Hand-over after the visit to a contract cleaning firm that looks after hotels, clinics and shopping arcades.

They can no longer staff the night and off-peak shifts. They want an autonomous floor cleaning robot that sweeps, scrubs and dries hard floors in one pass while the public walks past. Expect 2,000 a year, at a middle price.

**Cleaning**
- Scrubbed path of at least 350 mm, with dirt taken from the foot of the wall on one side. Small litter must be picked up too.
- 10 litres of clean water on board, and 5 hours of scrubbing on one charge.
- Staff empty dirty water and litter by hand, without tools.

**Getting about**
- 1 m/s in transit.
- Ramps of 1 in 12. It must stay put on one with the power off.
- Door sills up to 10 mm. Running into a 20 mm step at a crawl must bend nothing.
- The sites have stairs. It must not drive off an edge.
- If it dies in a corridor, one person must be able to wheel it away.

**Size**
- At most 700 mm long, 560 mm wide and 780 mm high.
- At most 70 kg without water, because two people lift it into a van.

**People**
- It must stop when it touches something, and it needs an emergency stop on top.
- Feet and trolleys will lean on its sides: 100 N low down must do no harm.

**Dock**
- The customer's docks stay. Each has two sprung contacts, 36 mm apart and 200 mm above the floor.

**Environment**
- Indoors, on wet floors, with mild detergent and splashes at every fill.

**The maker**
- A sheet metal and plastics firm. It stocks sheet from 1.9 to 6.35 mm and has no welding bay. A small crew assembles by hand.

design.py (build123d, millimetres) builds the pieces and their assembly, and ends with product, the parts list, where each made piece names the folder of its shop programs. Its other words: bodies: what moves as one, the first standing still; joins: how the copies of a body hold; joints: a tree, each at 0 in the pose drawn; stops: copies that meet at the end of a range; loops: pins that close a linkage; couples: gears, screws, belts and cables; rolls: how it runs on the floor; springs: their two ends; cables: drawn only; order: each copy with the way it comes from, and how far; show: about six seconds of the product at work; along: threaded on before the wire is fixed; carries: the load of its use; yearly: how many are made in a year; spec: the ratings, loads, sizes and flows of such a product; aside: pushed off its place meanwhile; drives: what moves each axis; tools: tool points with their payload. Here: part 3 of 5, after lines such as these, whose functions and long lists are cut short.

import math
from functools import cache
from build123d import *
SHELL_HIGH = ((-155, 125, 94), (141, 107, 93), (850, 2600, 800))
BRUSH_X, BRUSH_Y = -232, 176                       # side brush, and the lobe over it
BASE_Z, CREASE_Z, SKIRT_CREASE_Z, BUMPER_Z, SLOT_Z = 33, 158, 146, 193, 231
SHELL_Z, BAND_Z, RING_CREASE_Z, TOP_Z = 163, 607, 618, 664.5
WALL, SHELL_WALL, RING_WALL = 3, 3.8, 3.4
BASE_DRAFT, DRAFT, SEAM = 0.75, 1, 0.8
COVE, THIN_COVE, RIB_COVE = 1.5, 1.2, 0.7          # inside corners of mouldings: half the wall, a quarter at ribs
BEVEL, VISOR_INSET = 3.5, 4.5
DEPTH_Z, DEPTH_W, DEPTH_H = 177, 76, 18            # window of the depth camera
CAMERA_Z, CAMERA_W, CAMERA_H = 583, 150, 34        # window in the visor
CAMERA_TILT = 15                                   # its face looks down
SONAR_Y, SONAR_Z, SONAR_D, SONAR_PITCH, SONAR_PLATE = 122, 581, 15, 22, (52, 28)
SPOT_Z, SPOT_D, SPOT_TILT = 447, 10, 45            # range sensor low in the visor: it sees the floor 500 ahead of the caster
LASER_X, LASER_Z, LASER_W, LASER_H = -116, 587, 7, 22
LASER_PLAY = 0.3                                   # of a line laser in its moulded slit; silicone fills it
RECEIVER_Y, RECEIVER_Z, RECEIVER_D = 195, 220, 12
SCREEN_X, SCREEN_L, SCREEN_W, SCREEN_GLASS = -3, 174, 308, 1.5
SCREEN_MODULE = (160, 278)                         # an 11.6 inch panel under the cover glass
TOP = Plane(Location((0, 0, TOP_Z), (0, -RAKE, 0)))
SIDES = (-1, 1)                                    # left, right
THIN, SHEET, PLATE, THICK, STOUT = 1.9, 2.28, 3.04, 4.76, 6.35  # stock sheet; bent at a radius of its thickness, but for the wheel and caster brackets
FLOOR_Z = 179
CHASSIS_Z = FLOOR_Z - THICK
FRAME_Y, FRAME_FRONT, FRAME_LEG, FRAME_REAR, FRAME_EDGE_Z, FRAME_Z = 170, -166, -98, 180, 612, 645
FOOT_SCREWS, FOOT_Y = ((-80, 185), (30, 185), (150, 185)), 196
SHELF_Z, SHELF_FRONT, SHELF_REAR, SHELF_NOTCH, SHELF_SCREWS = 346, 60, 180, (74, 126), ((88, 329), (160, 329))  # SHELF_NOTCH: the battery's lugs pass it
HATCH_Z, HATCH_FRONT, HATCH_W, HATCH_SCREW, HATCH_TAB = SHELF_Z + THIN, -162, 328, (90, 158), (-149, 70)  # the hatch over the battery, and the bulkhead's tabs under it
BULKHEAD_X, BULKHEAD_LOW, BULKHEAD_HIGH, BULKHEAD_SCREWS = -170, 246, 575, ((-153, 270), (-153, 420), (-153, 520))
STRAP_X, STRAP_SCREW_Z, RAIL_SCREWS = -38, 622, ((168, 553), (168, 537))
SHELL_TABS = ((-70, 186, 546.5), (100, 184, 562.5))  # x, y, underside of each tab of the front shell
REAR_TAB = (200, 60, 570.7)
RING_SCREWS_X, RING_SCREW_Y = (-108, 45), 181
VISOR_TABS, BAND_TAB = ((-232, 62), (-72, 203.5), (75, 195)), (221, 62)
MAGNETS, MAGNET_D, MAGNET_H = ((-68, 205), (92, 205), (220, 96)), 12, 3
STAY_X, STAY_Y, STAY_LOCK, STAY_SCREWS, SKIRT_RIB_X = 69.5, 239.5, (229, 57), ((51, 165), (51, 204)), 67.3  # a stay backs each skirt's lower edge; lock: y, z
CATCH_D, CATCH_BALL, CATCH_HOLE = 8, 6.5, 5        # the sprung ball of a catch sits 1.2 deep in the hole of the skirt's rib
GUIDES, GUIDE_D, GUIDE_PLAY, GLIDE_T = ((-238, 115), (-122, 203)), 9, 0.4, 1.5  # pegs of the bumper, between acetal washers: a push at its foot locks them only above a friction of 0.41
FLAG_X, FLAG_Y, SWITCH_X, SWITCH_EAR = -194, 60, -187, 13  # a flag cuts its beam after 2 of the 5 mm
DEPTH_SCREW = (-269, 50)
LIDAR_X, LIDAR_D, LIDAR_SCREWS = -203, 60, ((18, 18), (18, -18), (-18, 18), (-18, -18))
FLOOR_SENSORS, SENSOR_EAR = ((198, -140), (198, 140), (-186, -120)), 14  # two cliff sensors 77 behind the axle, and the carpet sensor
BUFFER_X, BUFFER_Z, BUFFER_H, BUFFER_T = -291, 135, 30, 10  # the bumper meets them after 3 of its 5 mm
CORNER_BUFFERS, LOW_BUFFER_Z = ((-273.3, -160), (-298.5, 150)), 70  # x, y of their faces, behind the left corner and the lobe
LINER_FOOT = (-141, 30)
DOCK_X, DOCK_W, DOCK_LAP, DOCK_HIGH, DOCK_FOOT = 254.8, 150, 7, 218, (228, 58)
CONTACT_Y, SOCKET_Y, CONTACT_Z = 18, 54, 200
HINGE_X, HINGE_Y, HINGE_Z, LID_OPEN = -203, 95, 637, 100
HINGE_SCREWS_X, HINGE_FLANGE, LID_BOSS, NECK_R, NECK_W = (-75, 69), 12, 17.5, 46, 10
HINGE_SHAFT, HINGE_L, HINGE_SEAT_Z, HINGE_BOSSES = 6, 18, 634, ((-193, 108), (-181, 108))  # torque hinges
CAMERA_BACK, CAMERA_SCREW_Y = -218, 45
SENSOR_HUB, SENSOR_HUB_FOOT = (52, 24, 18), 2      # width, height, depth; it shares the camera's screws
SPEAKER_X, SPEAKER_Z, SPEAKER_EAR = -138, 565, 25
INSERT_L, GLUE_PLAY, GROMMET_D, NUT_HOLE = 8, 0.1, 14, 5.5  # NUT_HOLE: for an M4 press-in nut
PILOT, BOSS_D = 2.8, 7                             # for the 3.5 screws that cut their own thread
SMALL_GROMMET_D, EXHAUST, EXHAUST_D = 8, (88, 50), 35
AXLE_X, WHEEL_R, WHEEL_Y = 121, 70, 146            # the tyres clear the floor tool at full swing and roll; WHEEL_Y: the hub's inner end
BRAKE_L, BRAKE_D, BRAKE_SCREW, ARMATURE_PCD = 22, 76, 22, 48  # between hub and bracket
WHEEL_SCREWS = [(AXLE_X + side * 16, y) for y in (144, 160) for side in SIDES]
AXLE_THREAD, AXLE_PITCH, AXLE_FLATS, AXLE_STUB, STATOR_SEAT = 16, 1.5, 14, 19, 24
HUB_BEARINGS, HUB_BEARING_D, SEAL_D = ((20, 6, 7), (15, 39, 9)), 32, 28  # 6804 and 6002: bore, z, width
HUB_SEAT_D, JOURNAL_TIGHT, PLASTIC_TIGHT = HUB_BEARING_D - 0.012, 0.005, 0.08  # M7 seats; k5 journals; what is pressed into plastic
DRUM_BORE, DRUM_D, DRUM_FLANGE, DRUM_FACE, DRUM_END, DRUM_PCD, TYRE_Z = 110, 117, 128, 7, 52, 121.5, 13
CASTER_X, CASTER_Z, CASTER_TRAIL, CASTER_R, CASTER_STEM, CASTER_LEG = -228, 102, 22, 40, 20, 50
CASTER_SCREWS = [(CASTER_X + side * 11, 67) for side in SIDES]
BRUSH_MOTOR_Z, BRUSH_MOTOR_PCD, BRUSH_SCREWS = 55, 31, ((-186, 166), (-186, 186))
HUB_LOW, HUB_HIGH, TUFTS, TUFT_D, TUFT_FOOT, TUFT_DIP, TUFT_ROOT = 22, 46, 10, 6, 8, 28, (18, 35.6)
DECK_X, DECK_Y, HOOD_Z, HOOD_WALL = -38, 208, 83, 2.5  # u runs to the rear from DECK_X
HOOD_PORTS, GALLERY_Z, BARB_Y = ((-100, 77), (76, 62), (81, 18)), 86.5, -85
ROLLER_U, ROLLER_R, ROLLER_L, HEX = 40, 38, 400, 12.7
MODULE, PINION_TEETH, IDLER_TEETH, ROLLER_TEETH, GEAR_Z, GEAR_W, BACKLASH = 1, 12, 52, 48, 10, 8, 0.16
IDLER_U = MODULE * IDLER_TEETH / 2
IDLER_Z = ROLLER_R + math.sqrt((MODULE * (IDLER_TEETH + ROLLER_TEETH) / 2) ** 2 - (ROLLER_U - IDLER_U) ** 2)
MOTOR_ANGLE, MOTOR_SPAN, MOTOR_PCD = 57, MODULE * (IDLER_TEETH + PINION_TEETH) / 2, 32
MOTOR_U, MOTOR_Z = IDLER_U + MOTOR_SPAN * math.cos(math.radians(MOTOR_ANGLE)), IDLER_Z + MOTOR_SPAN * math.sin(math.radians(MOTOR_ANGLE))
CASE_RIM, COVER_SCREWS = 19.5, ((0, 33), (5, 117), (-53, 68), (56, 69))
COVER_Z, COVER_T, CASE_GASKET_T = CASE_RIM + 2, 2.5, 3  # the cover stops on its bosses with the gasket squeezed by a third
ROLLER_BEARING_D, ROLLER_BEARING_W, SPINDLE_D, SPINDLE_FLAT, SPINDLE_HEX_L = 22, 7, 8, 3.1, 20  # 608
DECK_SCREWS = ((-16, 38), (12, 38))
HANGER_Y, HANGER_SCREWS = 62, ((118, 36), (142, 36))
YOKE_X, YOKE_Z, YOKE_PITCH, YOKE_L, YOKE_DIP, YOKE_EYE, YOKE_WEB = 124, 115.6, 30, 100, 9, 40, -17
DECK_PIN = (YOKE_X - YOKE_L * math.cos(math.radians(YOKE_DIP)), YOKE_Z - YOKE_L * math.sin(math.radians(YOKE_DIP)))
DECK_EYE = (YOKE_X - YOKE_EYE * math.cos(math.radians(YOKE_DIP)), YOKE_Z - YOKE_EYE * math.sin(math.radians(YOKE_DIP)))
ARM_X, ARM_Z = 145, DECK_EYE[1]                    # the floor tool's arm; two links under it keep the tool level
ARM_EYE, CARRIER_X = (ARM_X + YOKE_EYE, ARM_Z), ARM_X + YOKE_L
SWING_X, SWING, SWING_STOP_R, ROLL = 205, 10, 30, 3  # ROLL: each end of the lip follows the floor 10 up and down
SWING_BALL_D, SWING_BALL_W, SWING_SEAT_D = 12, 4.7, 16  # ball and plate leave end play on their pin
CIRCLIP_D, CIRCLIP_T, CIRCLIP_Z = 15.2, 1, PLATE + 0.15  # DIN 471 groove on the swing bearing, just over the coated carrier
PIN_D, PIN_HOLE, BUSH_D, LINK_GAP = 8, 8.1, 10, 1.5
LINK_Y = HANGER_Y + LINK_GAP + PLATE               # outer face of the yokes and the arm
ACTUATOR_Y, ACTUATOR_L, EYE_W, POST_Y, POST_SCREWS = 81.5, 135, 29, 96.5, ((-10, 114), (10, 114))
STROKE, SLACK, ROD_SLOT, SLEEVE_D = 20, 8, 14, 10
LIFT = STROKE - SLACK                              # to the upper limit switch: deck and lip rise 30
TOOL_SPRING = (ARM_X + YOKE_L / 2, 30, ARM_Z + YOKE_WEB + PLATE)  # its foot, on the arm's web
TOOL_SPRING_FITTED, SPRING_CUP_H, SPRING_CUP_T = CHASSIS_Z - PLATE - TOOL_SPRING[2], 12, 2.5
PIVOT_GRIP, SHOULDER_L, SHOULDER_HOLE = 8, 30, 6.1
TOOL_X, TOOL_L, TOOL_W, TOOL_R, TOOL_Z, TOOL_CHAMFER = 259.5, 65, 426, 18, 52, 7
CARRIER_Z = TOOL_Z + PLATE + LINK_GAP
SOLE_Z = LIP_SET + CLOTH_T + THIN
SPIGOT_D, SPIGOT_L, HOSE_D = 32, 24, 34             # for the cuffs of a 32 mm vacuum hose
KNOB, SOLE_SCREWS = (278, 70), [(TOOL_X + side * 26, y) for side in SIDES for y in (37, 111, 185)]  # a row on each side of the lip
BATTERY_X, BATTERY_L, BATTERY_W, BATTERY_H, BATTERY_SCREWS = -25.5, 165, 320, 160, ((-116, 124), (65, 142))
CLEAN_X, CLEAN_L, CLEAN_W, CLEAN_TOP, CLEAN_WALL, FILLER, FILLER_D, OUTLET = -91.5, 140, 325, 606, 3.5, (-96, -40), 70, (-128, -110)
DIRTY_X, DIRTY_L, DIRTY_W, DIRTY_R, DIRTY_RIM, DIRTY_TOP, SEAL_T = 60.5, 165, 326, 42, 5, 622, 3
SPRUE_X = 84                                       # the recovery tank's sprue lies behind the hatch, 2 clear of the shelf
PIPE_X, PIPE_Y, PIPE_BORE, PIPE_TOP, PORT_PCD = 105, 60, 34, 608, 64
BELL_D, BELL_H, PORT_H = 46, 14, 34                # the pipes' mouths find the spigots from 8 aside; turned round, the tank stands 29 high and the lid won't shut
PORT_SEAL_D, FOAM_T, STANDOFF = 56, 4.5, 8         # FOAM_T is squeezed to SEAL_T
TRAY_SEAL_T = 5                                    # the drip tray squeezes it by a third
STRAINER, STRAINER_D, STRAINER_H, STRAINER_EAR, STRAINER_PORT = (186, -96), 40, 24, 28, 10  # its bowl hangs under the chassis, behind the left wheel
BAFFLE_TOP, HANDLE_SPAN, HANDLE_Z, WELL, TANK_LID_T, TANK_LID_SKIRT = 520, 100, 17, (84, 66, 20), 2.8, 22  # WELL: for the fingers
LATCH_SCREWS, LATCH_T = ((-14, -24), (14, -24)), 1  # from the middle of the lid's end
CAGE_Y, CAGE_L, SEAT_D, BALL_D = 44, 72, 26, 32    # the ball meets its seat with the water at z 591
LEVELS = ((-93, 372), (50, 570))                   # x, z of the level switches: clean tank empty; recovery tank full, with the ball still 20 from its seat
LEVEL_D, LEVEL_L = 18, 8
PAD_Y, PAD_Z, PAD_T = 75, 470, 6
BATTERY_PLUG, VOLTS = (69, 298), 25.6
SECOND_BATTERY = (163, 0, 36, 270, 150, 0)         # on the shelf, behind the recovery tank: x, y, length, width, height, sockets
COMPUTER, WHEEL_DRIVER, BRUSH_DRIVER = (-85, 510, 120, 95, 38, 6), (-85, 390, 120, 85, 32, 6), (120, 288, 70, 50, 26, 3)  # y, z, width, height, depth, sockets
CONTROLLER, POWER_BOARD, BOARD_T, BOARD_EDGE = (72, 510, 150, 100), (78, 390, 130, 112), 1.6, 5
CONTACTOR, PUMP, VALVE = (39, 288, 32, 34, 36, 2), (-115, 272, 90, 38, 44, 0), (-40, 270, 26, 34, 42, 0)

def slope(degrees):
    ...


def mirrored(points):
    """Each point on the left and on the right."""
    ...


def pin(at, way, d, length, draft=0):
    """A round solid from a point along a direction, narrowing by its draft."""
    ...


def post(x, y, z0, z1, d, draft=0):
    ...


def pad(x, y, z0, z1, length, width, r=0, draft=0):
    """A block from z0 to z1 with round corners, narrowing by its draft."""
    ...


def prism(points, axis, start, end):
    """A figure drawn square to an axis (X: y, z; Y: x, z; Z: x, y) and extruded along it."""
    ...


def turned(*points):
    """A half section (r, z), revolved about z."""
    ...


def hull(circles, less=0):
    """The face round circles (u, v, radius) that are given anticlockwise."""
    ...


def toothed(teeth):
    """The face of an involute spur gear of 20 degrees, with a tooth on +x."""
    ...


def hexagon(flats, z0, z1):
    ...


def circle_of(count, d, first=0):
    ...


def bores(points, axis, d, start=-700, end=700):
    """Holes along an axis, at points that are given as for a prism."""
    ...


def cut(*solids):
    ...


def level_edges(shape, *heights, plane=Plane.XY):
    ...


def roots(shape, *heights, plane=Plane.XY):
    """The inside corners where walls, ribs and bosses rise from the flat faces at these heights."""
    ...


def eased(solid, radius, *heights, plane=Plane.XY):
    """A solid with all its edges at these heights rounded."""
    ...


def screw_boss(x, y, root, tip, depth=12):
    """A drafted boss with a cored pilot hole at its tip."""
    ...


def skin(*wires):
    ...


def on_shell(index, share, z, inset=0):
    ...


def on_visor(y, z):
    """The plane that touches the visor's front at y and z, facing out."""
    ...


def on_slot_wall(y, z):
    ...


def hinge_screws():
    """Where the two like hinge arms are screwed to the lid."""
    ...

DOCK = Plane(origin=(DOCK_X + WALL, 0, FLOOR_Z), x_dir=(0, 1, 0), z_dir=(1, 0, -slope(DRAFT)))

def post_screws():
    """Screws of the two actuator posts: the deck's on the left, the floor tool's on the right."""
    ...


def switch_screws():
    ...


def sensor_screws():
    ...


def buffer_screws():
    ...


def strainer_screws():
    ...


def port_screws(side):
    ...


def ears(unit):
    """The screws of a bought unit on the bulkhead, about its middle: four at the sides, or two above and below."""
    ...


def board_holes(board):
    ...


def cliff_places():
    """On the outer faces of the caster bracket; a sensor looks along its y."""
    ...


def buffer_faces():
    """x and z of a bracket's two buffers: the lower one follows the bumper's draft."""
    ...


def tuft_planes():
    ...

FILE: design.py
def make_tray_seal():
    """Foam that shuts the gap between the drip tray and the bulkhead."""
    with BuildPart() as part:
        add(pad(0, 0, 0, TRAY_SEAL_T, HATCH_W, 10, 1))
    return part.part


def dirty_form(less):
    inset = DIRTY_RIM + less
    return pad(DIRTY_X, 0, DIRTY_TOP, SHELF_Z + SEAL_T + less, DIRTY_L - 2 * inset, DIRTY_W - 2 * inset, DIRTY_R - inset, DRAFT)


def standpipes(grow, over=0):
    """Left: the way in from the floor tool. Right: the way out to the fan. Both have a bell mouth."""
    floor, r = SHELF_Z + SEAL_T, PIPE_BORE / 2 + grow
    pipe = turned((0, floor), (BELL_D / 2 + grow, floor), (r + 0.1, floor + BELL_H), *((r - (z - floor) * slope(0.55), z) for z in (BAFFLE_TOP, PIPE_TOP + over)), (0, PIPE_TOP + over))
    return [Pos(PIPE_X, side * PIPE_Y) * pipe for side in SIDES]


def baffles():
    """In line with the standpipes; they hold the long walls apart against the vacuum."""
    return [pad(DIRTY_X, side * PIPE_Y, BAFFLE_TOP, SHELF_Z + SEAL_T, DIRTY_L, 1.5, 0, -0.52) & dirty_form(WALL / 3) for side in SIDES]


def make_recovery_tank():
    with BuildPart() as part:
        add([dirty_form(0), pad(DIRTY_X, 0, DIRTY_TOP - WALL, DIRTY_TOP, DIRTY_L, DIRTY_W, DIRTY_R)])
        add([pad(10, side * 100, SHELF_Z + SEAL_T, HATCH_Z, 2, 60, 0.6) for side in SIDES])  # feet
        add([post(x, 0, SHELF_Z + SEAL_T, HATCH_Z, 5, 2) for x in (DIRTY_X, SPRUE_X)])  # a third, and the stub of the sprue
        cut(dirty_form(WALL))
        add(standpipes(2.6) + baffles())
        cut(*standpipes(0, 1))
    return part.part


def make_tank_gasket():
    """Soft foam, which the latches squeeze by a third."""
    with BuildPart() as part:
        add(pad(DIRTY_X, 0, 0, FOAM_T, DIRTY_L, DIRTY_W, DIRTY_R))
        cut(pad(DIRTY_X, 0, -1, FOAM_T + 1, DIRTY_L - 16, DIRTY_W - 16, DIRTY_R - 8))
    return part.part


def handle_screws():
    return [(DIRTY_X + side * HANDLE_SPAN / 2, 0) for side in SIDES]


def latch_screws():
    return mirrored([(DIRTY_X + x, DIRTY_W / 2 + y) for x, y in LATCH_SCREWS])


def finger_well(grow):
    length, width, depth = WELL
    floor = TANK_LID_T - depth - grow
    return eased(pad(DIRTY_X, 0, TANK_LID_T, floor, length + 2 * grow, width + 2 * grow, 12 + grow, 3), COVE + grow, floor)


def make_tank_lid():
    """Its deep skirt carries the full tank from the handle to the latches."""
    top, skirt = TANK_LID_T, -TANK_LID_SKIRT
    with BuildPart() as part:
        add([pad(DIRTY_X, 0, 0, top, DIRTY_L, DIRTY_W, DIRTY_R), finger_well(2.4)])
        add(pad(DIRTY_X, 0, 0, skirt, DIRTY_L - 17, DIRTY_W - 17, DIRTY_R - 8.5, 1.2) - pad(DIRTY_X, 0, 0, skirt, DIRTY_L - 22, DIRTY_W - 22, DIRTY_R - 11, -0.6))
        cut(finger_well(0))
        fillet(level_edges(part.edges(Select.LAST), top), 2 * COVE)
        fillet(roots(part.part, 0), COVE)
        add([pad(DIRTY_X, side * y, top, 15, DIRTY_L - 8, 2.2, 0.8, DRAFT) for y in (48, 84, 120) for side in SIDES])  # ribs against the vacuum
        add([post(x, y, 0, top - 15, BOSS_D + 0.4, 0.6) for x, y in latch_screws()])
        add([screw_boss(x, y, 2, HANDLE_Z) for x, y in handle_screws()])
        fillet(roots(part.part, 0, top), RIB_COVE)
        cut(*(post(x, y, top, top - 13, PILOT, 0.6) for x, y in latch_screws()))
    return part.part


def make_port_seal():
    """Soft foam, which the tank squeezes by a third before it stands on its feet; it grips the spigot, so that no air comes up the shelf's hole."""
    bore = PIPE_BORE - 3
    with BuildPart() as part:
        add(turned((bore / 2, 0), (PORT_SEAL_D / 2, 0), (PORT_SEAL_D / 2, FOAM_T), (bore / 2, FOAM_T)))
    return part.part


def make_tank_pad():
    """Keeps the clean tank, which bulges when full, off the nuts in the bulkhead."""
    with BuildPart() as part:
        add(pad(0, 0, 0, PAD_T, 40, 170, 5))
    return part.part


def make_hose_port():
    """Under the shelf, about its lower face: one spigot enters the standpipe, the other the suction hose."""
    with BuildPart() as part:
        add(turned((14.2, -SPIGOT_L), (SPIGOT_D / 2 - 0.1, -SPIGOT_L), (SPIGOT_D / 2 + 0.2, -3), (PORT_PCD / 2 + 6, -3), (PORT_PCD / 2 + 6, 0), (16.6, 0), (16.2, PORT_H - 9), (14.5, PORT_H), (13.3, PORT_H)))
        add([post(x, y, -12, -1, BOSS_D, -0.6) for x, y in circle_of(3, PORT_PCD)])
        cut(*(post(x, y, 0, -12, PILOT, 0.6) for x, y in circle_of(3, PORT_PCD)))
    return part.part


# ---------------------------------------------------------------- circuit boards
def bare_board(board):
    with BuildPart() as part:
        add(pad(0, 0, 0, BOARD_T, board[2], board[3], 3))
        bores(board_holes(board), "Z", 3.2)
    return part.part


def make_controller_board():
    return bare_board(CONTROLLER)


def make_power_board():
    return bare_board(POWER_BOARD)


# ---------------------------------------------------------------- bought parts, to their catalogue sizes
def solid_of(*solids, less=()):
    with BuildPart() as part:
        add(list(solids))
        if less:
            cut(*less)
    return part.part


def ring(bore, d, z0, z1):
    return solid_of(turned((bore / 2, z0), (d / 2, z0), (d / 2, z1), (bore / 2, z1)))


def shank(d, length):
    return [(0, -length), (0.38 * d, -length), (d / 2, 0.12 * d - length), (d / 2, 0)]


def make_button_screw(d, length):
    head, high, key = {4: (7.6, 2.2, 2.5), 5: (9.5, 2.75, 3), 6: (10.5, 3.3, 4)}[d]
    return solid_of(turned(*shank(d, length), (head / 2, 0), (head / 2, 0.15 * high), (0.42 * head, 0.55 * high), (0.25 * head, high), (0, high)), less=[hexagon(key, 0.3 * high, high)])


def make_pan_screw(d, length, head, high):
    recess = [pad(0, 0, 0.4 * high, high, a * head, b * head) for a, b in ((0.5, 0.12), (0.12, 0.5))]
    tip = shank(d, length) if d == 3 else [(0, -length), (0.35, -length), (d / 2, 0.8 * d - length), (d / 2, 0)]
    return solid_of(turned(*tip, (head / 2, 0), (head / 2, 0.5 * high), (0.3 * head, high), (0, high)), less=recess)


def make_hand_screw(d, length):
    flutes = [post(x, y, 3, 12, d) for x, y in circle_of(8, 4.7 * d)]
    return solid_of(turned(*shank(d, length), (d, 0), (d, 4), (2 * d, 4), (2 * d, 9.5, 1), (0, 9.5)), less=flutes)


def make_nut(d, flats, high):
    return solid_of(hexagon(flats, 0, high), less=[post(0, 0, -1, high + 1, d)])


def make_lock_nut(d):
    flats, high, top = {5: (8, 4.7, 6.2), 6: (10, 5.2, 7), 10: (16, 8.4, 11.4)}[d]
    return solid_of(make_nut(d, flats, high), turned((d / 2, high), (0.47 * flats, high), (0.4 * flats, top), (d / 2, top)))


def make_press_nut():
    """Its body stands on z = 0; the knurled collar bites into the sheet."""
    r = NUT_HOLE / 2 + 0.03
    return solid_of(turned((2, -1.8), (r, -1.8), (r, 0), (3.5, 0), (3.5, 3.2), (2, 3.2)))


def make_set_screw():
    return solid_of(turned(*shank(8, 8), (0, 0)), less=[hexagon(4, -3, 0)])


def make_clevis_pin(d, grip, groove):
    """Its head bears on z = 0; the groove for an E-clip begins at the grip."""
    r = d / 2 - 0.02
    return solid_of(turned((0, 2), (r + 2, 2, 0.5), (r + 2, 0), (r, 0), (r, -grip), (groove / 2, -grip), (groove / 2, -grip - 0.75), (r, -grip - 0.75), (r, -grip - 2.2), (r - 0.6, -grip - 2.8), (0, -grip - 2.8)))


def make_shoulder_screw():
    """ISO 7379, with its shoulder's end on z = 0."""
    r, top = PIN_D / 2 - 0.02, SHOULDER_L + 5.5
    return solid_of(turned(*shank(6, 11), (r, 0), (r, SHOULDER_L), (6.5, SHOULDER_L), (6.5, top, 0.6), (0, top)), less=[hexagon(4, top - 3.3, top)])


def make_e_clip(groove, d):
    """Open toward +x."""
    return solid_of(ring(groove, d, 0, 0.7), less=[prism([(0, -0.42 * groove), (d, -0.5 * groove), (d, 0.5 * groove), (0, 0.42 * groove)], "Z", -1, 1)])


def make_hose_cuff():
    """About the mouth of its spigot, which it grips; the hose is bonded into its other end."""
    grip, socket, r = SPIGOT_D / 2 - 0.9, HOSE_D / 2 + 0.1, HOSE_D / 2 + 2.5
    return solid_of(turned((grip, -14), (r - 1, -14), (r, -2), (r, 12), (socket, 12), (socket, 0), (grip, 0)))


def make_grommet(d, bore):
    """About the chassis's lower face; pushed in from above."""
    r, lip = d / 2, d / 2 + 1.7
    return solid_of(turned((bore / 2, -2.5), (r - 0.5, -2.5), (r + 0.8, 0), (r, 0), (r, THICK), (lip, THICK), (lip - 0.8, THICK + 2), (bore / 2, THICK + 2)))


def make_buffer():
    """A slotted block on the edge of a plate."""
    return solid_of(pad(BUFFER_T, 0, -BUFFER_H / 2, BUFFER_H / 2, 2 * BUFFER_T, 16, 3), less=[pad(BUFFER_T + 10, 0, -BUFFER_H, BUFFER_H, 20, THICK)])


def make_torque_hinge():
    """About the middle of its barrel, which lies along y; its flag is screwed up against the top ring."""
    seat = HINGE_SEAT_Z - HINGE_Z
    holes = tapped([(x - HINGE_X, 0) for x, _ in HINGE_BOSSES], 3.9, seat - 3, seat)
    return solid_of(pin((0, -HINGE_L / 2, 0), (0, 1, 0), 9, HINGE_L), pad(13, 0, seat - 3, seat, 30, HINGE_L), less=[pin((0, -HINGE_L, 0), (0, 1, 0), HINGE_SHAFT - 0.9, 2 * HINGE_L), *holes])


def make_hinge_shaft():
    """About the middle of the barrel; its knurled end, at -z, is pressed into a hinge arm."""
    r, end, arm = (HINGE_SHAFT + 0.05) / 2, HINGE_L / 2 + 0.05, HINGE_BOSSES[0][1] - HINGE_Y
    return solid_of(turned((0, -arm), (r, -arm), (r, PLATE - arm), (4, PLATE - arm), (4, -end), (2.5, -end), (2.5, end), (3.5, end), (3.5, end + 1), (0, end + 1)))


def make_edge_trim(length, width, t):
    """Lines an opening in a plate that lies on z = 0; pushed in from above."""
    rim = lambda z0, z1, grow: pad(0, 0, z0, z1, length + 2 * grow, width + 2 * grow, 6 + grow)
    return solid_of(rim(-1.2, 0, 0.4), rim(0, t, 0), rim(t, t + 1.2, 1.5), less=[rim(-2, t + 2, -1.5)])


def make_bush():
    return solid_of(turned((PIN_D / 2 + 0.02, PLATE), ((BUSH_D + PLASTIC_TIGHT) / 2, PLATE), ((BUSH_D + PLASTIC_TIGHT) / 2, 0), (7.5, 0), (7.5, -0.9), (PIN_D / 2 + 0.02, -0.9)))


def swing_sphere(grow=0):
    return Pos(0, 0, SWING_BALL_W / 2 - LINK_GAP) * Solid.make_sphere(SWING_BALL_D / 2 + grow)


def make_swing_bearing():
    """The housing of a spherical bearing, about the underside of the plate that it is pressed into. Its flange takes the floor's push, its circlip the pull of the hanging tool."""
    r, flank, recess, face = (SWING_SEAT_D + PLASTIC_TIGHT) / 2, CIRCLIP_Z + CIRCLIP_T + 0.1, SWING_BALL_D / 2 + 0.6, PLATE - 0.2
    collar = (recess, face), (recess, flank + 1.5), (r - 0.3, flank + 1.5), (r, flank + 1.2), (r, flank), (CIRCLIP_D / 2, flank), (CIRCLIP_D / 2, CIRCLIP_Z), (r, CIRCLIP_Z)
    return solid_of(turned((0, face), *collar, (r, 0), (r + 1.5, 0), (r + 1.5, -0.9), (0, -0.9)), less=[swing_sphere(0.03)])


def make_circlip():
    """DIN 471, open toward +x."""
    eyes = mirrored([(CIRCLIP_D / 2 + 1.6, 2.6)])
    return solid_of(post(-0.4, 0, 0, CIRCLIP_T, CIRCLIP_D + 3.6), *tapped(eyes, 3.7, 0, CIRCLIP_T),
                    less=[post(0, 0, 0, CIRCLIP_T, CIRCLIP_D), pad(CIRCLIP_D / 2, 0, 0, CIRCLIP_T, 8, 1.8), *tapped(eyes, 1.7, 0, CIRCLIP_T)])


def make_swing_ball():
    return solid_of(swing_sphere() & post(0, 0, -LINK_GAP, SWING_BALL_W - LINK_GAP, 2 * SWING_BALL_D), less=[post(0, 0, -5, 5, PIN_D + 0.04)])


def make_ball_catch():
    """About the stay's front face."""
    r, bore = (CATCH_D + 0.05) / 2, CATCH_BALL / 2 + 0.03
    return solid_of(turned((0, -8), (r - 0.4, -8), (r, -7.3), (r, 0), (r + 0.5, 0), (r + 0.5, 1), (bore - 0.2, 1), (bore, 0.6), (bore, -7), (0, -7)))


def make_catch_ball():
    """Pressed back against its spring, as it sits in the hole of the skirt's rib."""
    centre = STAY_X - SKIRT_RIB_X - 0.75 - math.sqrt(CATCH_BALL ** 2 - CATCH_HOLE ** 2) / 2
    return solid_of(Pos(0, 0, centre) * Solid.make_sphere(CATCH_BALL / 2))


def make_dowel():
    return solid_of(turned((0, 0), (2.4, 0), (3, 0.6), (3, 19.4), (2.4, 20), (0, 20)))


def make_stator():
    """Twenty-seven wound teeth on a web."""
    slots = [Rot(0, 0, 360 * k / 27) * pad(42, 0, 16, 39, 16, 2.5) for k in range(27)]
    return solid_of(turned((STATOR_SEAT / 2, 27), (32, 27), (32, 17), (49, 17), (49, 38), (32, 38), (32, 31), (17, 31), (17, 37.5), (STATOR_SEAT / 2, 37.5)), less=slots)


def make_encoder():
    return solid_of(ring(46, 84, 15.4, 17), *(pad(x, y, 13.4, 15.4, 4, 4) for x, y in circle_of(4, 70)))


def make_brake():
    """Its magnet pulls the armature on; the coil cancels the magnet. A rim shields the gap from spray."""
    r = BRAKE_D / 2
    body = turned((11.5, -BRAKE_L), (r, -BRAKE_L), (r, 0), (r - 1.5, 0), (r - 1.5, -3.2), (29, -3.2), (29, 3 - BRAKE_L), (11.5, 3 - BRAKE_L))
    return solid_of(body, less=tapped([(side * BRAKE_SCREW, 0) for side in SIDES], 4.5, -BRAKE_L, 3 - BRAKE_L))


def make_brake_armature():
    return solid_of(ring(34, BRAKE_D - 4, -3, 1), less=tapped(circle_of(3, ARMATURE_PCD, 30), 3.4, -3, 1))


def make_caster_stem():
    return solid_of(turned((0, CASTER_STEM), (5, CASTER_STEM), (5, 0), (20, 0), (20, -5), (6, -5), (6, -12.1), (9, -12.1), (9, -15), (0, -15)))


def make_caster_fork():
    axle = (CASTER_TRAIL, CASTER_R - CASTER_Z)
    legs = [prism(hull([(0, -22, 15), (*axle, 8)]), "Y", side * 14.2, side * 16.7) for side in SIDES]
    return solid_of(ring(12.1, 46, -12, -5.05), *legs, pin((axle[0], -16.7, axle[1]), (0, 1, 0), 8, 33.4))


def make_caster_wheel():
    return solid_of(turned((4.03, -14.1), (9, -14.1), (9, -9), (30, -9), (30, -13), (CASTER_R, -13, 5), (CASTER_R, 13, 5), (30, 13), (30, 9), (9, 9), (9, 14.1), (4.03, 14.1)))


def tapped(points, d, z0, z1):
    return [post(x, y, z0, z1, d) for x, y in points]


def make_brush_motor():
    return solid_of(turned((3.03, -3), (6, -3), (6, 0), (18.5, 0), (18.5, 28), (17, 28), (17, 82, 2), (0, 82), (0, 14.1), (5.1, 14.1), (5.1, 9.9), (3.03, 9.9)), less=tapped(circle_of(4, BRUSH_MOTOR_PCD, 45), 3, 0, 6))


def make_brush_shaft():
    end = HUB_LOW + 3 - BRUSH_MOTOR_Z
    return solid_of(turned((1.5, end), (3, end), (3, 10), (5, 10), (5, 14), (0, 14), (0, end + 8), (1.5, end + 8)), less=[pad(4.5, 0, end, end + 17, 4, 8)])


def make_tuft():
    """Its end lies bent on the floor, trailing."""
    d = TUFT_D - GLUE_PLAY
    length = (TUFT_ROOT[1] - d / 2) / math.sin(math.radians(TUFT_DIP))
    with BuildPart() as part:
        with BuildLine():
            FilletPolyline((0, 0, 0), (0, 0, length), (TUFT_FOOT, 0, length), radius=TUFT_D * 0.75)
        with BuildSketch():
            Circle(d / 2)
        sweep()
    return part.part


def make_roller_motor():
    return solid_of(turned((4.03, 2.5), (8, 2.5), (8, 0), (28.5, 0, 1), (28.5, -104, 3), (0, -104), (0, -90.1), (15.3, -90.1), (15.3, -14.9), (4.03, -14.9)), less=tapped(circle_of(4, MOTOR_PCD, 25), 3, -6, 0))


def make_roller_rotor():
    return solid_of(turned((0, -90), (15, -90), (15, -15), (4, -15), (4, GEAR_Z), (0, GEAR_Z)), prism(toothed(PINION_TEETH), "Z", GEAR_Z - 0.5, GEAR_Z + GEAR_W + 0.5))


def make_roller():
    rows = [Rot(0, 0, 30 * k) * prism([(16, -1.5), (ROLLER_R - 0.2, -3.5), (ROLLER_R, 0), (ROLLER_R - 0.2, 3.5), (16, 1.5)], "Z", -ROLLER_L / 2, ROLLER_L / 2) for k in range(12)]
    sockets = [hexagon(HEX + 0.15, side * ROLLER_L / 2, side * (ROLLER_L / 2 - SPINDLE_HEX_L - 1)) for side in SIDES]
    return solid_of(post(0, 0, -ROLLER_L / 2, ROLLER_L / 2, 36), *rows, less=sockets)


def make_actuator():
    body = turned((0, -5), (6, -5), (6, -9), (13, -9, 2), (13, -76, 2), (9, -76), (9, -98), (5.03, -98), (5.03, -84 - SLACK), (7.05, -84 - SLACK), (7.05, LIFT - 76), (0, LIFT - 76))
    return solid_of(pin((0, -EYE_W / 2, 0), (0, 1, 0), 15, EYE_W), body, less=[pin((0, -20, 0), (0, 1, 0), PIN_D + 0.04, 40)])


def make_actuator_rod():
    slot = lambda d, width: prism(hull([(0, -ACTUATOR_L, d / 2), (0, ROD_SLOT - ACTUATOR_L, d / 2)]), "Y", -width / 2, width / 2)
    neck = ROD_SLOT + 6 - ACTUATOR_L
    return solid_of(slot(SLEEVE_D + 6, EYE_W), turned((0, -76), (7, -76), (7, -84), (5, -84), (5, neck), (0, neck)), less=[slot(SLEEVE_D + 0.08, 40)])


def make_battery():
    lugs = [pad(x + math.copysign(5, BATTERY_X - x), y, 0, 3, 22, 20, 3) for x, y in mirrored(BATTERY_SCREWS)]
    y, z = BATTERY_PLUG
    plug = pad(BATTERY_X - BATTERY_L / 2, y, z - FLOOR_Z - 11, z - FLOOR_Z + 11, 28, 36, 2)
    return solid_of(pad(BATTERY_X, 0, 0, BATTERY_H, BATTERY_L, BATTERY_W, 6), plug, *lugs, less=tapped(mirrored(BATTERY_SCREWS), 5.5, 0, 3))


def unit_sockets(unit):
    """A row along the lower edge of a unit's face."""
    _, _, width, height, _, count = unit
    return [((k - (count - 1) / 2) * (width - 4) / count, 9 - height / 2) for k in range(count)]


def make_unit(unit, fins=0):
    """A boxed unit with ears, standing on the bulkhead."""
    width, height, depth = unit[2:5]
    sockets = [pad(u, v, depth, depth + 4, 12, 11, 1) for u, v in unit_sockets(unit)]
    flange = pad(0, 0, 0, 3, width + 22, height, 3) if width > 100 else pad(0, 0, 0, 3, 14, height + 22, 3)
    grooves = [pad((k - (fins - 1) / 2) * 8, 18, depth - 7, depth, 5, height) for k in range(fins)]
    return solid_of(pad(0, 0, 0, depth, width, height, 3), flange, *sockets, less=tapped(ears(unit), 4.5, 0, 3) + grooves)


def make_fan():
    """Hangs under the shelf, with its inlet in the standpipe and its outlet pointing down."""
    outlet = EXHAUST[0] - PIPE_X, EXHAUST[1] - PIPE_Y
    case = turned((13.5, PORT_H), (14.5, PORT_H), (16.4, PORT_H - 9), (16.4, 0), (40, 0), (40, -34), (37, -38), (37, -80, 1), (0, -80), (0, -20), (13.5, -20))
    return solid_of(case, post(*outlet, -70, -96, SPIGOT_D), less=[*tapped(circle_of(3, PORT_PCD), 4, -9, 0), post(*outlet, -60, -96, SPIGOT_D - 4)])


def make_silencer():
    """About the chassis's upper face; its tail blows out under the chassis."""
    top, grip = SHELF_Z - SHEET - 82 - FLOOR_Z, (SPIGOT_D - PLASTIC_TIGHT) / 2
    return solid_of(turned((14, -9), (EXHAUST_D / 2 - 1.2, -9), (EXHAUST_D / 2 - 0.3, -7), (EXHAUST_D / 2 - 0.3, 0), (22, 0), (22, top, 2), (grip, top), (grip, top - 15), (14, top - 15)))


def make_cage(seat):
    """A hood that is pushed on a standpipe, about the pipe's upper end, and leads over to a mouth that faces down into a slotted cage; the tank's lid keeps it on."""
    r = (PIPE_BORE - PLASTIC_TIGHT) / 2 + 2.6 - (PIPE_TOP - SHELF_Z - SEAL_T) * slope(0.55)
    high = DIRTY_TOP + SEAL_T - 1 - PIPE_TOP
    hood = lambda less, z0, z1: prism(hull([(0, 0, 20 - less), (0, CAGE_Y, 20 - less)]), "Z", z0, z1)
    sleeve = turned((r + 12 * slope(0.55), -12), (20, -12), (20, 0), (r, 0))
    slots = [Pos(0, CAGE_Y) * Rot(0, 0, 45 * k) * pad(18, 0, 6 - CAGE_L, -4, 8, 9 if seat else 6) for k in range(8)]
    room = [hood(1.5, 1.5, high - 1.5), post(0, 0, -1, 2, 2 * r - 5), post(0, CAGE_Y, -1, 2, SEAT_D if seat else BALL_D), post(0, CAGE_Y, 2 - CAGE_L, 0, BALL_D + 1)]
    return solid_of(hood(0, 0, high), sleeve, post(0, CAGE_Y, -CAGE_L, 0, BALL_D + 5), less=room + slots)


def make_float_ball():
    return solid_of(Solid.make_sphere(BALL_D / 2))


def make_tank_latch():
    """Screwed to the lid. Its lever has drawn the sprung claw 5 up under the tank's rim, 2 of them after the gasket is home, and lies 1.5 past centre."""
    lid, t = SEAL_T + TANK_LID_T, 0.8
    pivot, crank = (-3.5, lid + 4.5), (-6, lid + 9.5)
    base = pad(0, -19, lid, lid + LATCH_T, 38, 36, 3), prism([(-7.5, lid), (-1, lid), (-1, lid + 7, 2), (-7.5, lid + 7, 2)], "X", -5, 5)
    lever = prism(hull([(*pivot, 3), (*crank, 3), (-38, lid + 11.5, 1)]), "X", -7, 7)
    claw = prism([(-4.5, -WALL), (0.1, -WALL), (0.1, lid + 3), (0.1 + t, lid + 3), (0.1 + t, -WALL - t, 0.6), (-4.5, -WALL - t)], "X", -9, 9)
    straps = [prism(hull([(*crank, 2.5), (0, lid + 2.6, 1.1)]), "X", side * 7.4, side * 8.8) for side in SIDES]
    return solid_of(*base, lever, claw, *straps, pin((-9.5, *crank), (1, 0, 0), 2.5, 19), less=tapped(LATCH_SCREWS, 3.9, lid, lid + LATCH_T))


def make_level_switch():
    """Its nose looks at a tank's wall through the side frame."""
    holes = tapped([(side * SENSOR_EAR, 0) for side in SIDES], 3.4, 0, 2)
    return solid_of(turned((0, -LEVEL_L), (LEVEL_D / 2, -LEVEL_L, 2), (LEVEL_D / 2, 6), (0, 6)), pad(0, 0, 0, 2, 2 * SENSOR_EAR + 8, LEVEL_D + 4, 4), less=holes)


def make_filler_cap():
    r = (FILLER_D + PLASTIC_TIGHT) / 2
    return solid_of(turned((0, 8), (r + 5, 8, 2), (r + 5, 0), (r, 0), (r, -CLEAN_WALL - 0.1), (r + 0.45, -CLEAN_WALL - 0.9), (r - 0.6, -9), (r - 1.5, -9), (r - 1.5, 5), (0, 5)))


def make_tank_handle():
    return solid_of(pad(DIRTY_X, 0, 0, 2.5, HANDLE_SPAN + 18, 20, 6), less=tapped(handle_screws(), 3.9, 0, 2.5))


def make_tank_grommet():
    """Squeezed by a quarter between the outlet and the tank's hole."""
    return solid_of(turned((3.3, -2), (7.5, -2), (7.5, 0), (5.2, 0), (5.2, CLEAN_WALL), (5.8, CLEAN_WALL + 0.1), (4.6, 6), (3.3, 6)))


def make_tank_outlet():
    """It ends in the tank's sump, under its floor."""
    return solid_of(turned((2.2, 9), (3.3, 9), (4, 6.1), (3.6, 6.1), (3.6, -2), (8, -2), (8, -4), (3.2, -4), (3.2, -13), (2.2, -13)))


def make_strainer():
    """About the chassis's upper face: a head with two barbs, and under it the bowl with the cock that drains the tank."""
    r, low, ports = STRAINER_D / 2, -74, [(0, side * STRAINER_PORT) for side in SIDES]
    body = turned((0, STRAINER_H), (r, STRAINER_H, 3), (r, -18), (r - 2, -18), (r - 3, -54, 8), (5, -54), (5, low), (0, low))
    cock = pin((0, 0, low + 10), (1, 0, 0), 7, 12), pad(14, 0, low + 8, low + 12, 8, 22, 2)
    room = [post(0, 0, -46, STRAINER_H - 4, STRAINER_D - 12), *tapped(ports, 4.4, 0, STRAINER_H + 12), *tapped([(0, side * STRAINER_EAR) for side in SIDES], 4.5, 0, 3)]
    return solid_of(body, *cock, pad(0, 0, 0, 3, 14, 2 * STRAINER_EAR + 12, 4), *tapped(ports, 6.4, STRAINER_H, STRAINER_H + 12), less=room)


def make_elbow():
    return solid_of(turned((1.2, -4), (2.5, -4), (2.5, 0), (4.5, 0), (4.5, 11), (0, 11), (0, 7), (1.2, 7)), pin((-3, 0, 6), (-1, 0, 0), 6, 14), less=[pin((0, 0, 6), (-1, 0, 0), 2.2, 18)])


def make_lidar():
    low, high = BUMPER_Z + 5 - FLOOR_Z, SLOT_Z - 3 - FLOOR_Z
    r = LIDAR_D / 2
    return solid_of(turned((0, 0), (33, 0), (33, 9, 1), (r, 9), (r, low), (r - 1.5, low), (r - 2.5, high - 6), (r - 1, high - 6), (r - 1, high, 3), (0, high)), less=tapped(LIDAR_SCREWS, 3, 0, 6))


def lenses(spots, x):
    """Ring grooves round lenses that look forward."""
    return [Plane.YZ * Pos(y, 0, x) * ring(d - 2, d, -1, 1.2) for y, d in spots]


def make_depth_camera():
    x, y = DEPTH_SCREW
    nose = Plane.YZ * pad(0, 0, -283, -276, DEPTH_W - 1, DEPTH_H - 1, DEPTH_H / 2 - 1)
    return solid_of(pad(-268.7, 0, -11, 11, 17.4, 84, 2), nose, pad(x, 0, -1, 2, 12, 2 * y + 12, 3), less=tapped(mirrored([DEPTH_SCREW]), 3.9, -1, 2) + lenses(((-24, 12), (-4, 7), (12, 12), (27, 9)), -283))


def make_camera():
    """Its face lies tilted in a recess with bevelled ends, in a bezel that follows the visor."""
    at, half, front_r = on_visor(0, CAMERA_Z), CAMERA_H / 2 - 3, SHELL_HIGH[2][0]
    face = Pos(-251 + half * slope(CAMERA_TILT), 0) * Rot(0, -CAMERA_TILT, 0)
    rim = lambda x, width: Wire.make_polygon([(x - v * half * slope(CAMERA_TILT), u * width / 2, v * half) for u, v in ((-1, -1), (1, -1), (1, 1), (-1, 1))])
    recess = skin(rim(face.position.X, CAMERA_W - 26), rim(face.position.X - 15, CAMERA_W - 4))
    curve = pin(at.from_local_coords((0, -CAMERA_H, -front_r - 0.5)) - Vector(0, 0, CAMERA_Z), at.y_dir, 2 * front_r, 2 * CAMERA_H)
    bezel = (Plane.YZ * pad(0, 0, -260, -241, CAMERA_W - 1.5, CAMERA_H - 1.5, 5.5)) & curve
    holes = [pin((CAMERA_BACK, side * CAMERA_SCREW_Y, 0), (-1, 0, 0), 3, 7) for side in SIDES]
    return solid_of(bezel, Plane.YZ * pad(0, 0, -241, CAMERA_BACK, 110, 26, 4), less=[recess, *holes, *(face * lens for lens in lenses(((-48, 18), (0, 12), (48, 18)), 0))])


def make_sensor_hub():
    width, height, depth = SENSOR_HUB
    return solid_of(pad(0, 0, 0, depth, width, height, 2), pad(0, 0, 0, SENSOR_HUB_FOOT, 2 * CAMERA_SCREW_Y + 10, 12, 3), less=tapped([(side * CAMERA_SCREW_Y, 0) for side in SIDES], 3.4, 0, SENSOR_HUB_FOOT))


def make_round_sensor(d, bezel, depth):
    """Set into a hole of d from outside, and sealed with silicone."""
    return solid_of(turned((0, 0.3), (bezel / 2 - 3, 0.3), (bezel / 2 - 2.6, 1.2), (bezel / 2 - 0.5, 1.2), (bezel / 2, 0.05), ((d - GLUE_PLAY) / 2, 0.05), ((d - GLUE_PLAY) / 2, -depth), (0, -depth)))


def make_sonar():
    """Two probes on an oval plate."""
    length, height = SONAR_PLATE
    probes = [Pos(side * SONAR_PITCH / 2, 0, 1) * make_round_sensor(SONAR_D, 20, 14) for side in SIDES]
    return solid_of(prism(hull([(side * (length - height) / 2, 0, height / 2) for side in SIDES]), "Z", 0.05, 1.1), *probes)


def make_range_sensor():
    """Its face is cut off on the slant, to look down."""
    window = Pos(0, 0, 7.5) * Rot(SPOT_TILT, 0, 0)
    return solid_of(post(0, 0, -14, 1, SPOT_D - GLUE_PLAY), post(0, 0, 0.05, 10, SPOT_D + 3), less=[window * pad(0, 0, 0, 20, 30, 30), window * Pos(0, -2.5) * ring(5, 7, -0.8, 1)])


def make_line_laser():
    return solid_of(pad(0, 0, -5.5, 0, LASER_W - LASER_PLAY, LASER_H - LASER_PLAY, 2), pad(0, 0, -19, -5.5, 12, 24, 2))


def make_speaker():
    return solid_of(pad(0, 0, 0, 2, 14, 2 * SPEAKER_EAR + 10, 4), turned((0, 0), (20, 0), (20, 14), (17, 14), (6, 9), (0, 11)), less=tapped([(0, side * SPEAKER_EAR) for side in SIDES], 4.5, 0, 2))


def make_bumper_switch():
    return solid_of(pad(0, 0, 0, 9.5, 8, 14, 1), pad(0, 9, 0, 2, 8, 16, 1), less=[pad(0, 0, 2.5, 10, 10, 5), post(0, SWITCH_EAR, 0, 2, 3.4)])


def make_floor_sensor():
    return solid_of(pad(0, 0, 0, 2, 14, 2 * SENSOR_EAR + 8, 3), pad(0, 0, 0, 16, 16, 20, 3), less=tapped([(0, side * SENSOR_EAR) for side in SIDES], 3.4, 0, 2) + [post(0, 0, 15, 16, 11)])


def make_cliff_sensor():
    """Lies on its side, and looks along y."""
    holes = tapped([(side * SENSOR_EAR, 0) for side in SIDES], 3.4, 0, 2)
    return solid_of(pad(0, 0, 0, 2, 2 * SENSOR_EAR + 8, 12, 3), pad(0, 0, 0, 16, 16, 28, 2), less=[*holes, pin((0, 13, 9), (0, 1, 0), 10, 2)])


def make_screen():
    return solid_of(pad(0, 0, -SCREEN_GLASS, 0, SCREEN_L, SCREEN_W, 2.7), pad(0, 0, -11, -SCREEN_GLASS, *SCREEN_MODULE, 3))

def make_stop_body():
    return solid_of(turned((0, -40), (10.5, -40), (10.5, -14), (11, -14), (11, 0), (14.5, 0), (14.5, 13, 1), (13.5, 13), (13.5, 18), (6.05, 18), (6.05, 12), (8.05, 12), (8.05, 4), (0, 4)))


def make_stop_cap():
    return solid_of(turned((0, 8), (8, 8), (8, 12), (6, 12), (6, 22), (13, 22), (15.5, 25), (15.5, 30, 2.5), (0, 31.5)))


def make_panel_unit(keyed):
    """A key switch or a capped socket for a 22 mm hole."""
    body = turned((0, -26), (10.5, -26), (10.5, -12), (11, -12), (11, 0), (13.5, 0), (13.5, 4, 1.5), (0, 4))
    return solid_of(body, less=[pad(0, 0, -8, 4, 2, 9) if keyed else ring(17, 19, 2, 4)])


# ---------------------------------------------------------------- where the copies stand
UP, DOWN, FRONT, REAR = (0, 0, 1), (0, 0, -1), (-1, 0, 0), (1, 0, 0)


def out(side):
    return 0, side, 0


def at(point, way=UP, x_dir=None):
    return Location(Plane(origin=point, z_dir=way, x_dir=x_dir))


def from_above(points, z):
    return [at((p[0], p[1], z)) for p in points]


def from_below(points, z):
    return [at((p[0], p[1], z), DOWN) for p in points]


def from_the_sides(points, y, x_dir=None):
    return [at((p[0], side * y, p[1]), out(side), x_dir) for p in points for side in SIDES]


def on(place, points, z, flipped=False):
    return [place * Pos(p[0], p[1], z) * Rot(180 * flipped, 0, 0) for p in points]


def under(screws, grip):
    """Where the nuts of these screws stand."""
    return [place * Pos(0, 0, -grip) * Rot(180, 0, 0) for place in screws]


def on_bulkhead(unit, behind=False):
    return at((BULKHEAD_X + SHEET, *unit[:2]), REAR, (0, 1, 0)) if behind else at((BULKHEAD_X, *unit[:2]), FRONT, (0, -1, 0))


def meshed(driver, teeth, centre):
    """Centre, teeth and angle of a wheel that is in mesh with another."""
    (x, y), count, angle = driver
    toward = math.degrees(math.atan2(centre[1] - y, centre[0] - x))
    return centre, teeth, toward + 180 + 180 / teeth - (angle - toward) * count / teeth


LID = Location(TOP)
WHEELS = [at((AXLE_X, side * WHEEL_Y, WHEEL_R), out(side), REAR) for side in SIDES]
DRIVE_END, IDLER_END = at((DECK_X, DECK_Y, 0), out(1), FRONT), at((DECK_X, -DECK_Y, 0), out(-1), REAR)
PINION = ((-MOTOR_U, MOTOR_Z), PINION_TEETH, 0)
REAR_IDLER = meshed(PINION, IDLER_TEETH, (-IDLER_U, IDLER_Z))
FRONT_IDLER = meshed(REAR_IDLER, IDLER_TEETH, (IDLER_U, IDLER_Z))
IDLERS = [DRIVE_END * Pos(*centre) * Rot(0, 0, angle) for centre, _, angle in (FRONT_IDLER, REAR_IDLER)]
ROLLER_GEARS = (meshed(FRONT_IDLER, ROLLER_TEETH, (ROLLER_U, ROLLER_R)), meshed(REAR_IDLER, ROLLER_TEETH, (-ROLLER_U, ROLLER_R)))
DRIVEN = [DRIVE_END * Pos(*centre) * Rot(0, 0, angle) for centre, _, angle in ROLLER_GEARS]
IDLING = [IDLER_END * Pos(-centre[0], centre[1]) * Rot(0, 0, 180 - angle) for centre, _, angle in ROLLER_GEARS]
ROLLER_MOTOR = DRIVE_END * Pos(*PINION[0])
BRUSH, CASTER = Pos(BRUSH_X, BRUSH_Y), Pos(CASTER_X, 0, CASTER_Z)
SECOND_PLACE = Pos(*SECOND_BATTERY[:2], SHELF_Z)
ACTUATORS = [Pos(x, side * ACTUATOR_Y, z + ACTUATOR_L) for (x, z), side in zip((DECK_EYE, ARM_EYE), SIDES)]
YOKE_PINS = [(YOKE_X, YOKE_Z + k * YOKE_PITCH) for k in (0, 1)]
DECK_PINS = [(DECK_PIN[0], DECK_PIN[1] + k * YOKE_PITCH) for k in (0, 1)]
BOARDS = [on_bulkhead(board) * Pos(0, 0, STANDOFF - SHEET) for board in (CONTROLLER, POWER_BOARD)]
LASER_Y = -on_shell(2, 0.13, LASER_Z, VISOR_INSET).Y - 0.6
LASERS = [at((LASER_X, side * LASER_Y, LASER_Z), out(side), REAR) for side in SIDES]
SPEAKER = at((SPEAKER_X, -FRAME_Y - SHEET, SPEAKER_Z), out(-1), REAR)
HUB = at((CAMERA_BACK + THIN, 0, CAMERA_Z), REAR, out(1))
LEVEL_SWITCHES = [at((x, side * (FRAME_Y + SHEET), z), out(side), REAR) for (x, z), side in zip(LEVELS, SIDES)]
HINGES = [(HINGE_X, side * HINGE_BOSSES[0][1], HINGE_Z) for side in SIDES]
CATCHES = [at((STAY_X, side * STAY_LOCK[0], STAY_LOCK[1]), FRONT) for side in SIDES]
ARM_PINS, LINK_PINS = ([(x, z) for x in (ARM_X, CARRIER_X)] for z in (ARM_Z, ARM_Z - YOKE_PITCH))
SPRING_CUPS = [at(TOOL_SPRING), at((*TOOL_SPRING[:2], CHASSIS_Z - PLATE), DOWN)]
SWING_CENTRE = (SWING_X, 0, CARRIER_Z - LINK_GAP + SWING_BALL_W / 2)
BALL_AT = (PIPE_X, PIPE_Y + CAGE_Y, PIPE_TOP + 2 - CAGE_L + BALL_D / 2)
BALL_RISE = PIPE_TOP - math.sqrt(BALL_D ** 2 - SEAT_D ** 2) / 2 - BALL_AT[2]
SENSOR_EARS = [(side * SENSOR_EAR, 0) for side in SIDES]

# Copies of one piece, by their purpose.
SPOTS = {
    "Screw M6x20": {"wheel brackets": from_below(mirrored(WHEEL_SCREWS), CHASSIS_Z - STOUT)},
    "Screw M5x16": {"deck": from_below(mirrored(DECK_SCREWS), HOOD_Z - HOOD_WALL)},
    "Lock nut M5": {"deck": from_above(mirrored(DECK_SCREWS), HOOD_Z + PLATE)},
    "Screw M5x10": {"caster": from_below(mirrored(CASTER_SCREWS), CHASSIS_Z - THICK), "buffers": from_below(buffer_screws(), CHASSIS_Z - THICK), "posts": from_above(post_screws(), FLOOR_Z + THICK)},
    "Screw M5x8": {
        "under the chassis": from_below([*mirrored(HANGER_SCREWS), *BRUSH_SCREWS], CHASSIS_Z - PLATE),
        "stays": from_below(mirrored(STAY_SCREWS), CHASSIS_Z - PLATE),
        "battery": from_above(mirrored(BATTERY_SCREWS), FLOOR_Z + 3),
        "frames": from_above(mirrored(FOOT_SCREWS), FLOOR_Z + SHEET)},
    "Screw M4x8": {
        "liner and dock": from_above(mirrored([LINER_FOOT, DOCK_FOOT]), FLOOR_Z + WALL),
        "brakes": [spot for place in WHEELS for spot in on(place, [(side * BRAKE_SCREW, 0) for side in SIDES], 3 - BRAKE_L)],
        "fan": from_above(port_screws(1), SHELF_Z),
        "shelf": from_the_sides(SHELF_SCREWS, FRAME_Y + SHEET),
        "units": [spot for unit in (COMPUTER, WHEEL_DRIVER, BRUSH_DRIVER, CONTACTOR) for spot in on(on_bulkhead(unit), ears(unit), 3)],
        "pump and valve": [spot for unit in (PUMP, VALVE) for spot in on(on_bulkhead(unit, True), ears(unit), 3)],
        "bulkhead": from_the_sides(BULKHEAD_SCREWS, FRAME_Y + SHEET),
        "rails": from_the_sides(RAIL_SCREWS, FRAME_Y + SHEET),
        "strap": [at((STRAP_X, side * (FRAME_Y - SHEET), STRAP_SCREW_Z), out(-side)) for side in SIDES],
        "hatch": from_above(mirrored([HATCH_SCREW]), HATCH_Z),
        "strainer": from_above(strainer_screws(), FLOOR_Z + 3),
        "second battery": on(SECOND_PLACE, ears(SECOND_BATTERY), 3),
        "sole": from_below(mirrored(SOLE_SCREWS), SOLE_Z - THIN),
        **{use: on(place, [(0, 0)], SPRING_CUP_T) for use, place in zip(("lower cup", "upper cup"), SPRING_CUPS)},
        "shells": [at((x, y, z + WALL)) for x, y, z in mirrored([*SHELL_TABS, REAR_TAB])],
        "speaker": on(SPEAKER, [(0, side * SPEAKER_EAR) for side in SIDES], 2),
        "visor": from_below(mirrored([*VISOR_TABS[1:], BAND_TAB]), BAND_Z - WALL),
        "ring": from_above(mirrored([(x, RING_SCREW_Y) for x in RING_SCREWS_X]), FRAME_Z + 2.5)},
    "Screw M4x12": {"gear case": on(DRIVE_END, [(-u, z) for u, z in HOOD_PORTS], WALL), "camera bracket": from_below(mirrored(VISOR_TABS[:1]), BAND_Z - WALL - THIN)},
    "Screw M3x8": {
        "left drum": on(WHEELS[0], circle_of(6, DRUM_PCD), 4, True),
        "right drum": on(WHEELS[1], circle_of(6, DRUM_PCD), 4, True),
        "left armature": on(WHEELS[0], circle_of(3, ARMATURE_PCD, 30), -3, True),
        "right armature": on(WHEELS[1], circle_of(3, ARMATURE_PCD, 30), -3, True),
        "roller motor": on(ROLLER_MOTOR, circle_of(4, MOTOR_PCD, 25), WALL),
        "brush motor": on(BRUSH, circle_of(4, BRUSH_MOTOR_PCD, 45), BRUSH_MOTOR_Z - PLATE, True),
        "brush hub": on(BRUSH, [(0, 0)], HUB_LOW, True),
        "camera": on(HUB, [(side * CAMERA_SCREW_Y, 0) for side in SIDES], SENSOR_HUB_FOOT),
        "lidar": on(Pos(LIDAR_X, 0), LIDAR_SCREWS, CHASSIS_Z, True)},
    "Screw M3x6": {
        "switches": from_above(switch_screws(), FLOOR_Z + 2),
        "floor sensors": from_below(sensor_screws(), CHASSIS_Z - 2),
        "cliff sensors": [spot for plane in cliff_places() for spot in on(Location(plane), SENSOR_EARS, 2)],
        "level switches": [spot for place in LEVEL_SWITCHES for spot in on(place, SENSOR_EARS, 2)],
        "boards": [spot for place, board in zip(BOARDS, (CONTROLLER, POWER_BOARD)) for spot in on(place, board_holes(board), BOARD_T)],
        "lid": on(LID, hinge_screws(), WALL - LID_BOSS)},
    "Screw 3.5x13": {
        "depth camera": from_below(mirrored([DEPTH_SCREW]), DEPTH_Z - 1),
        "guides": from_below(mirrored(GUIDES), CHASSIS_Z - GUIDE_PLAY - GLIDE_T),
        "hinges": from_below(mirrored(HINGE_BOSSES), HINGE_SEAT_Z - 3),
        "gear cover": on(DRIVE_END, [(-u, z) for u, z in COVER_SCREWS], COVER_Z + COVER_T),
        "latches": from_above(latch_screws(), DIRTY_TOP + SEAL_T + TANK_LID_T + LATCH_T),
        "hose port": from_above(port_screws(-1), SHELF_Z),
        "handle": from_above(handle_screws(), DIRTY_TOP + SEAL_T + HANDLE_Z + 2.5)},
    "Thumb screw": {"idler plate": on(IDLER_END, HOOD_PORTS, WALL)},
    "Buffer": {
        "nose": [Pos(BUFFER_X, side * (CASTER_LEG + THICK / 2), BUFFER_Z) for side in SIDES],
        **{hand: [Pos(x + dx, y, z) for dx, z in buffer_faces()] for hand, (x, y) in zip(("left", "right"), CORNER_BUFFERS)}},
    "Knob": {"tool": from_above(mirrored([KNOB]), TOOL_Z + PLATE)},
    "Insert M4": {"ring": from_below(mirrored([*VISOR_TABS, BAND_TAB]), BAND_Z), "tool": from_below(mirrored(SOLE_SCREWS), SOLE_Z)},
    "Insert M5": {"tool": from_above(mirrored([KNOB]), TOOL_Z)},
    "Standoff": {"boards": [spot for board in (CONTROLLER, POWER_BOARD) for spot in on(on_bulkhead(board), board_holes(board), -SHEET)]},
    "Guide washer": {"guides": from_below(mirrored(GUIDES), CHASSIS_Z - GUIDE_PLAY)},
    "Glide washer": {"guides": from_above(mirrored(GUIDES), FLOOR_Z)},
    "Sleeve": {"rods": [at((x, side * ACTUATOR_Y, z), out(side)) for (x, z), side in zip((DECK_EYE, ARM_EYE), SIDES)]},
    "Pivot pin": {
        "yokes": from_the_sides(YOKE_PINS, LINK_Y + 0.05, FRONT),
        "deck": from_the_sides(DECK_PINS, LINK_Y + 0.05, REAR),
        "arm": from_the_sides([ARM_PINS[0], LINK_PINS[0]], LINK_Y + 0.05, FRONT),
        "carrier": from_the_sides([ARM_PINS[1], LINK_PINS[1]], LINK_Y + 0.05, FRONT),
        "swing": [at((x, 0, CARRIER_Z + z), UP, out(1)) for x, z in ((SWING_X, SWING_BALL_W - LINK_GAP + 0.03), (SWING_X - SWING_STOP_R, PLATE + 0.39))]},
    "Shoulder screw": {
        "upper": [at((x, side * POST_Y, z + ACTUATOR_L), out(-side)) for (x, z), side in zip((DECK_EYE, ARM_EYE), SIDES)],
        "lower": [at((x, side * LINK_Y, z), out(side)) for (x, z), side in zip((DECK_EYE, ARM_EYE), SIDES)]},
    "Bush": {
        "lower yoke": from_the_sides([YOKE_PINS[0], DECK_PINS[0]], LINK_Y - PLATE),
        "upper yoke": from_the_sides([YOKE_PINS[1], DECK_PINS[1]], LINK_Y - PLATE),
        "arm": from_the_sides(ARM_PINS, LINK_Y - PLATE),
        **{f"{hand} link": from_the_sides(LINK_PINS, LINK_Y - PLATE)[k::2] for k, hand in enumerate(("left", "right"))}},
    **{f"{kind} bearing {part} ring": {hand: [place * Pos(0, 0, z)] for hand, place in zip(("left", "right"), WHEELS)} for kind, (_, z, _) in zip(("Cover", "Drum"), HUB_BEARINGS) for part in ("inner", "outer")},
    "Roller bearing outer ring": {
        "inboard": [place * Pos(0, 0, -ROLLER_BEARING_W) for place in DRIVEN],
        "outboard": [place * Pos(0, 0, 2) for place in DRIVEN],
        "idling": [place * Pos(0, 0, -ROLLER_BEARING_W) for place in IDLING]},
    "Magnet": {side: from_above([(x, k * y) for x, y in MAGNETS], CHASSIS_Z - MAGNET_H) for side, k in zip(("left", "right"), SIDES)},
    "Tuft": {"brush": [BRUSH * Location(plane) for plane in tuft_planes()]},
    "Sonar": {"visor": [Location(on_visor(side * SONAR_Y, SONAR_Z)) for side in SIDES]},
    "Cliff sensor": {"front": [Location(plane) for plane in cliff_places()]},
    "Receiver": {"slot": [Location(on_slot_wall(side * RECEIVER_Y, RECEIVER_Z)) for side in SIDES]},
    "Line laser": {"visor": LASERS},
    "Dock contact": {"dock": on(Location(DOCK), [(side * CONTACT_Y, CONTACT_Z - FLOOR_Z) for side in SIDES], 0)},
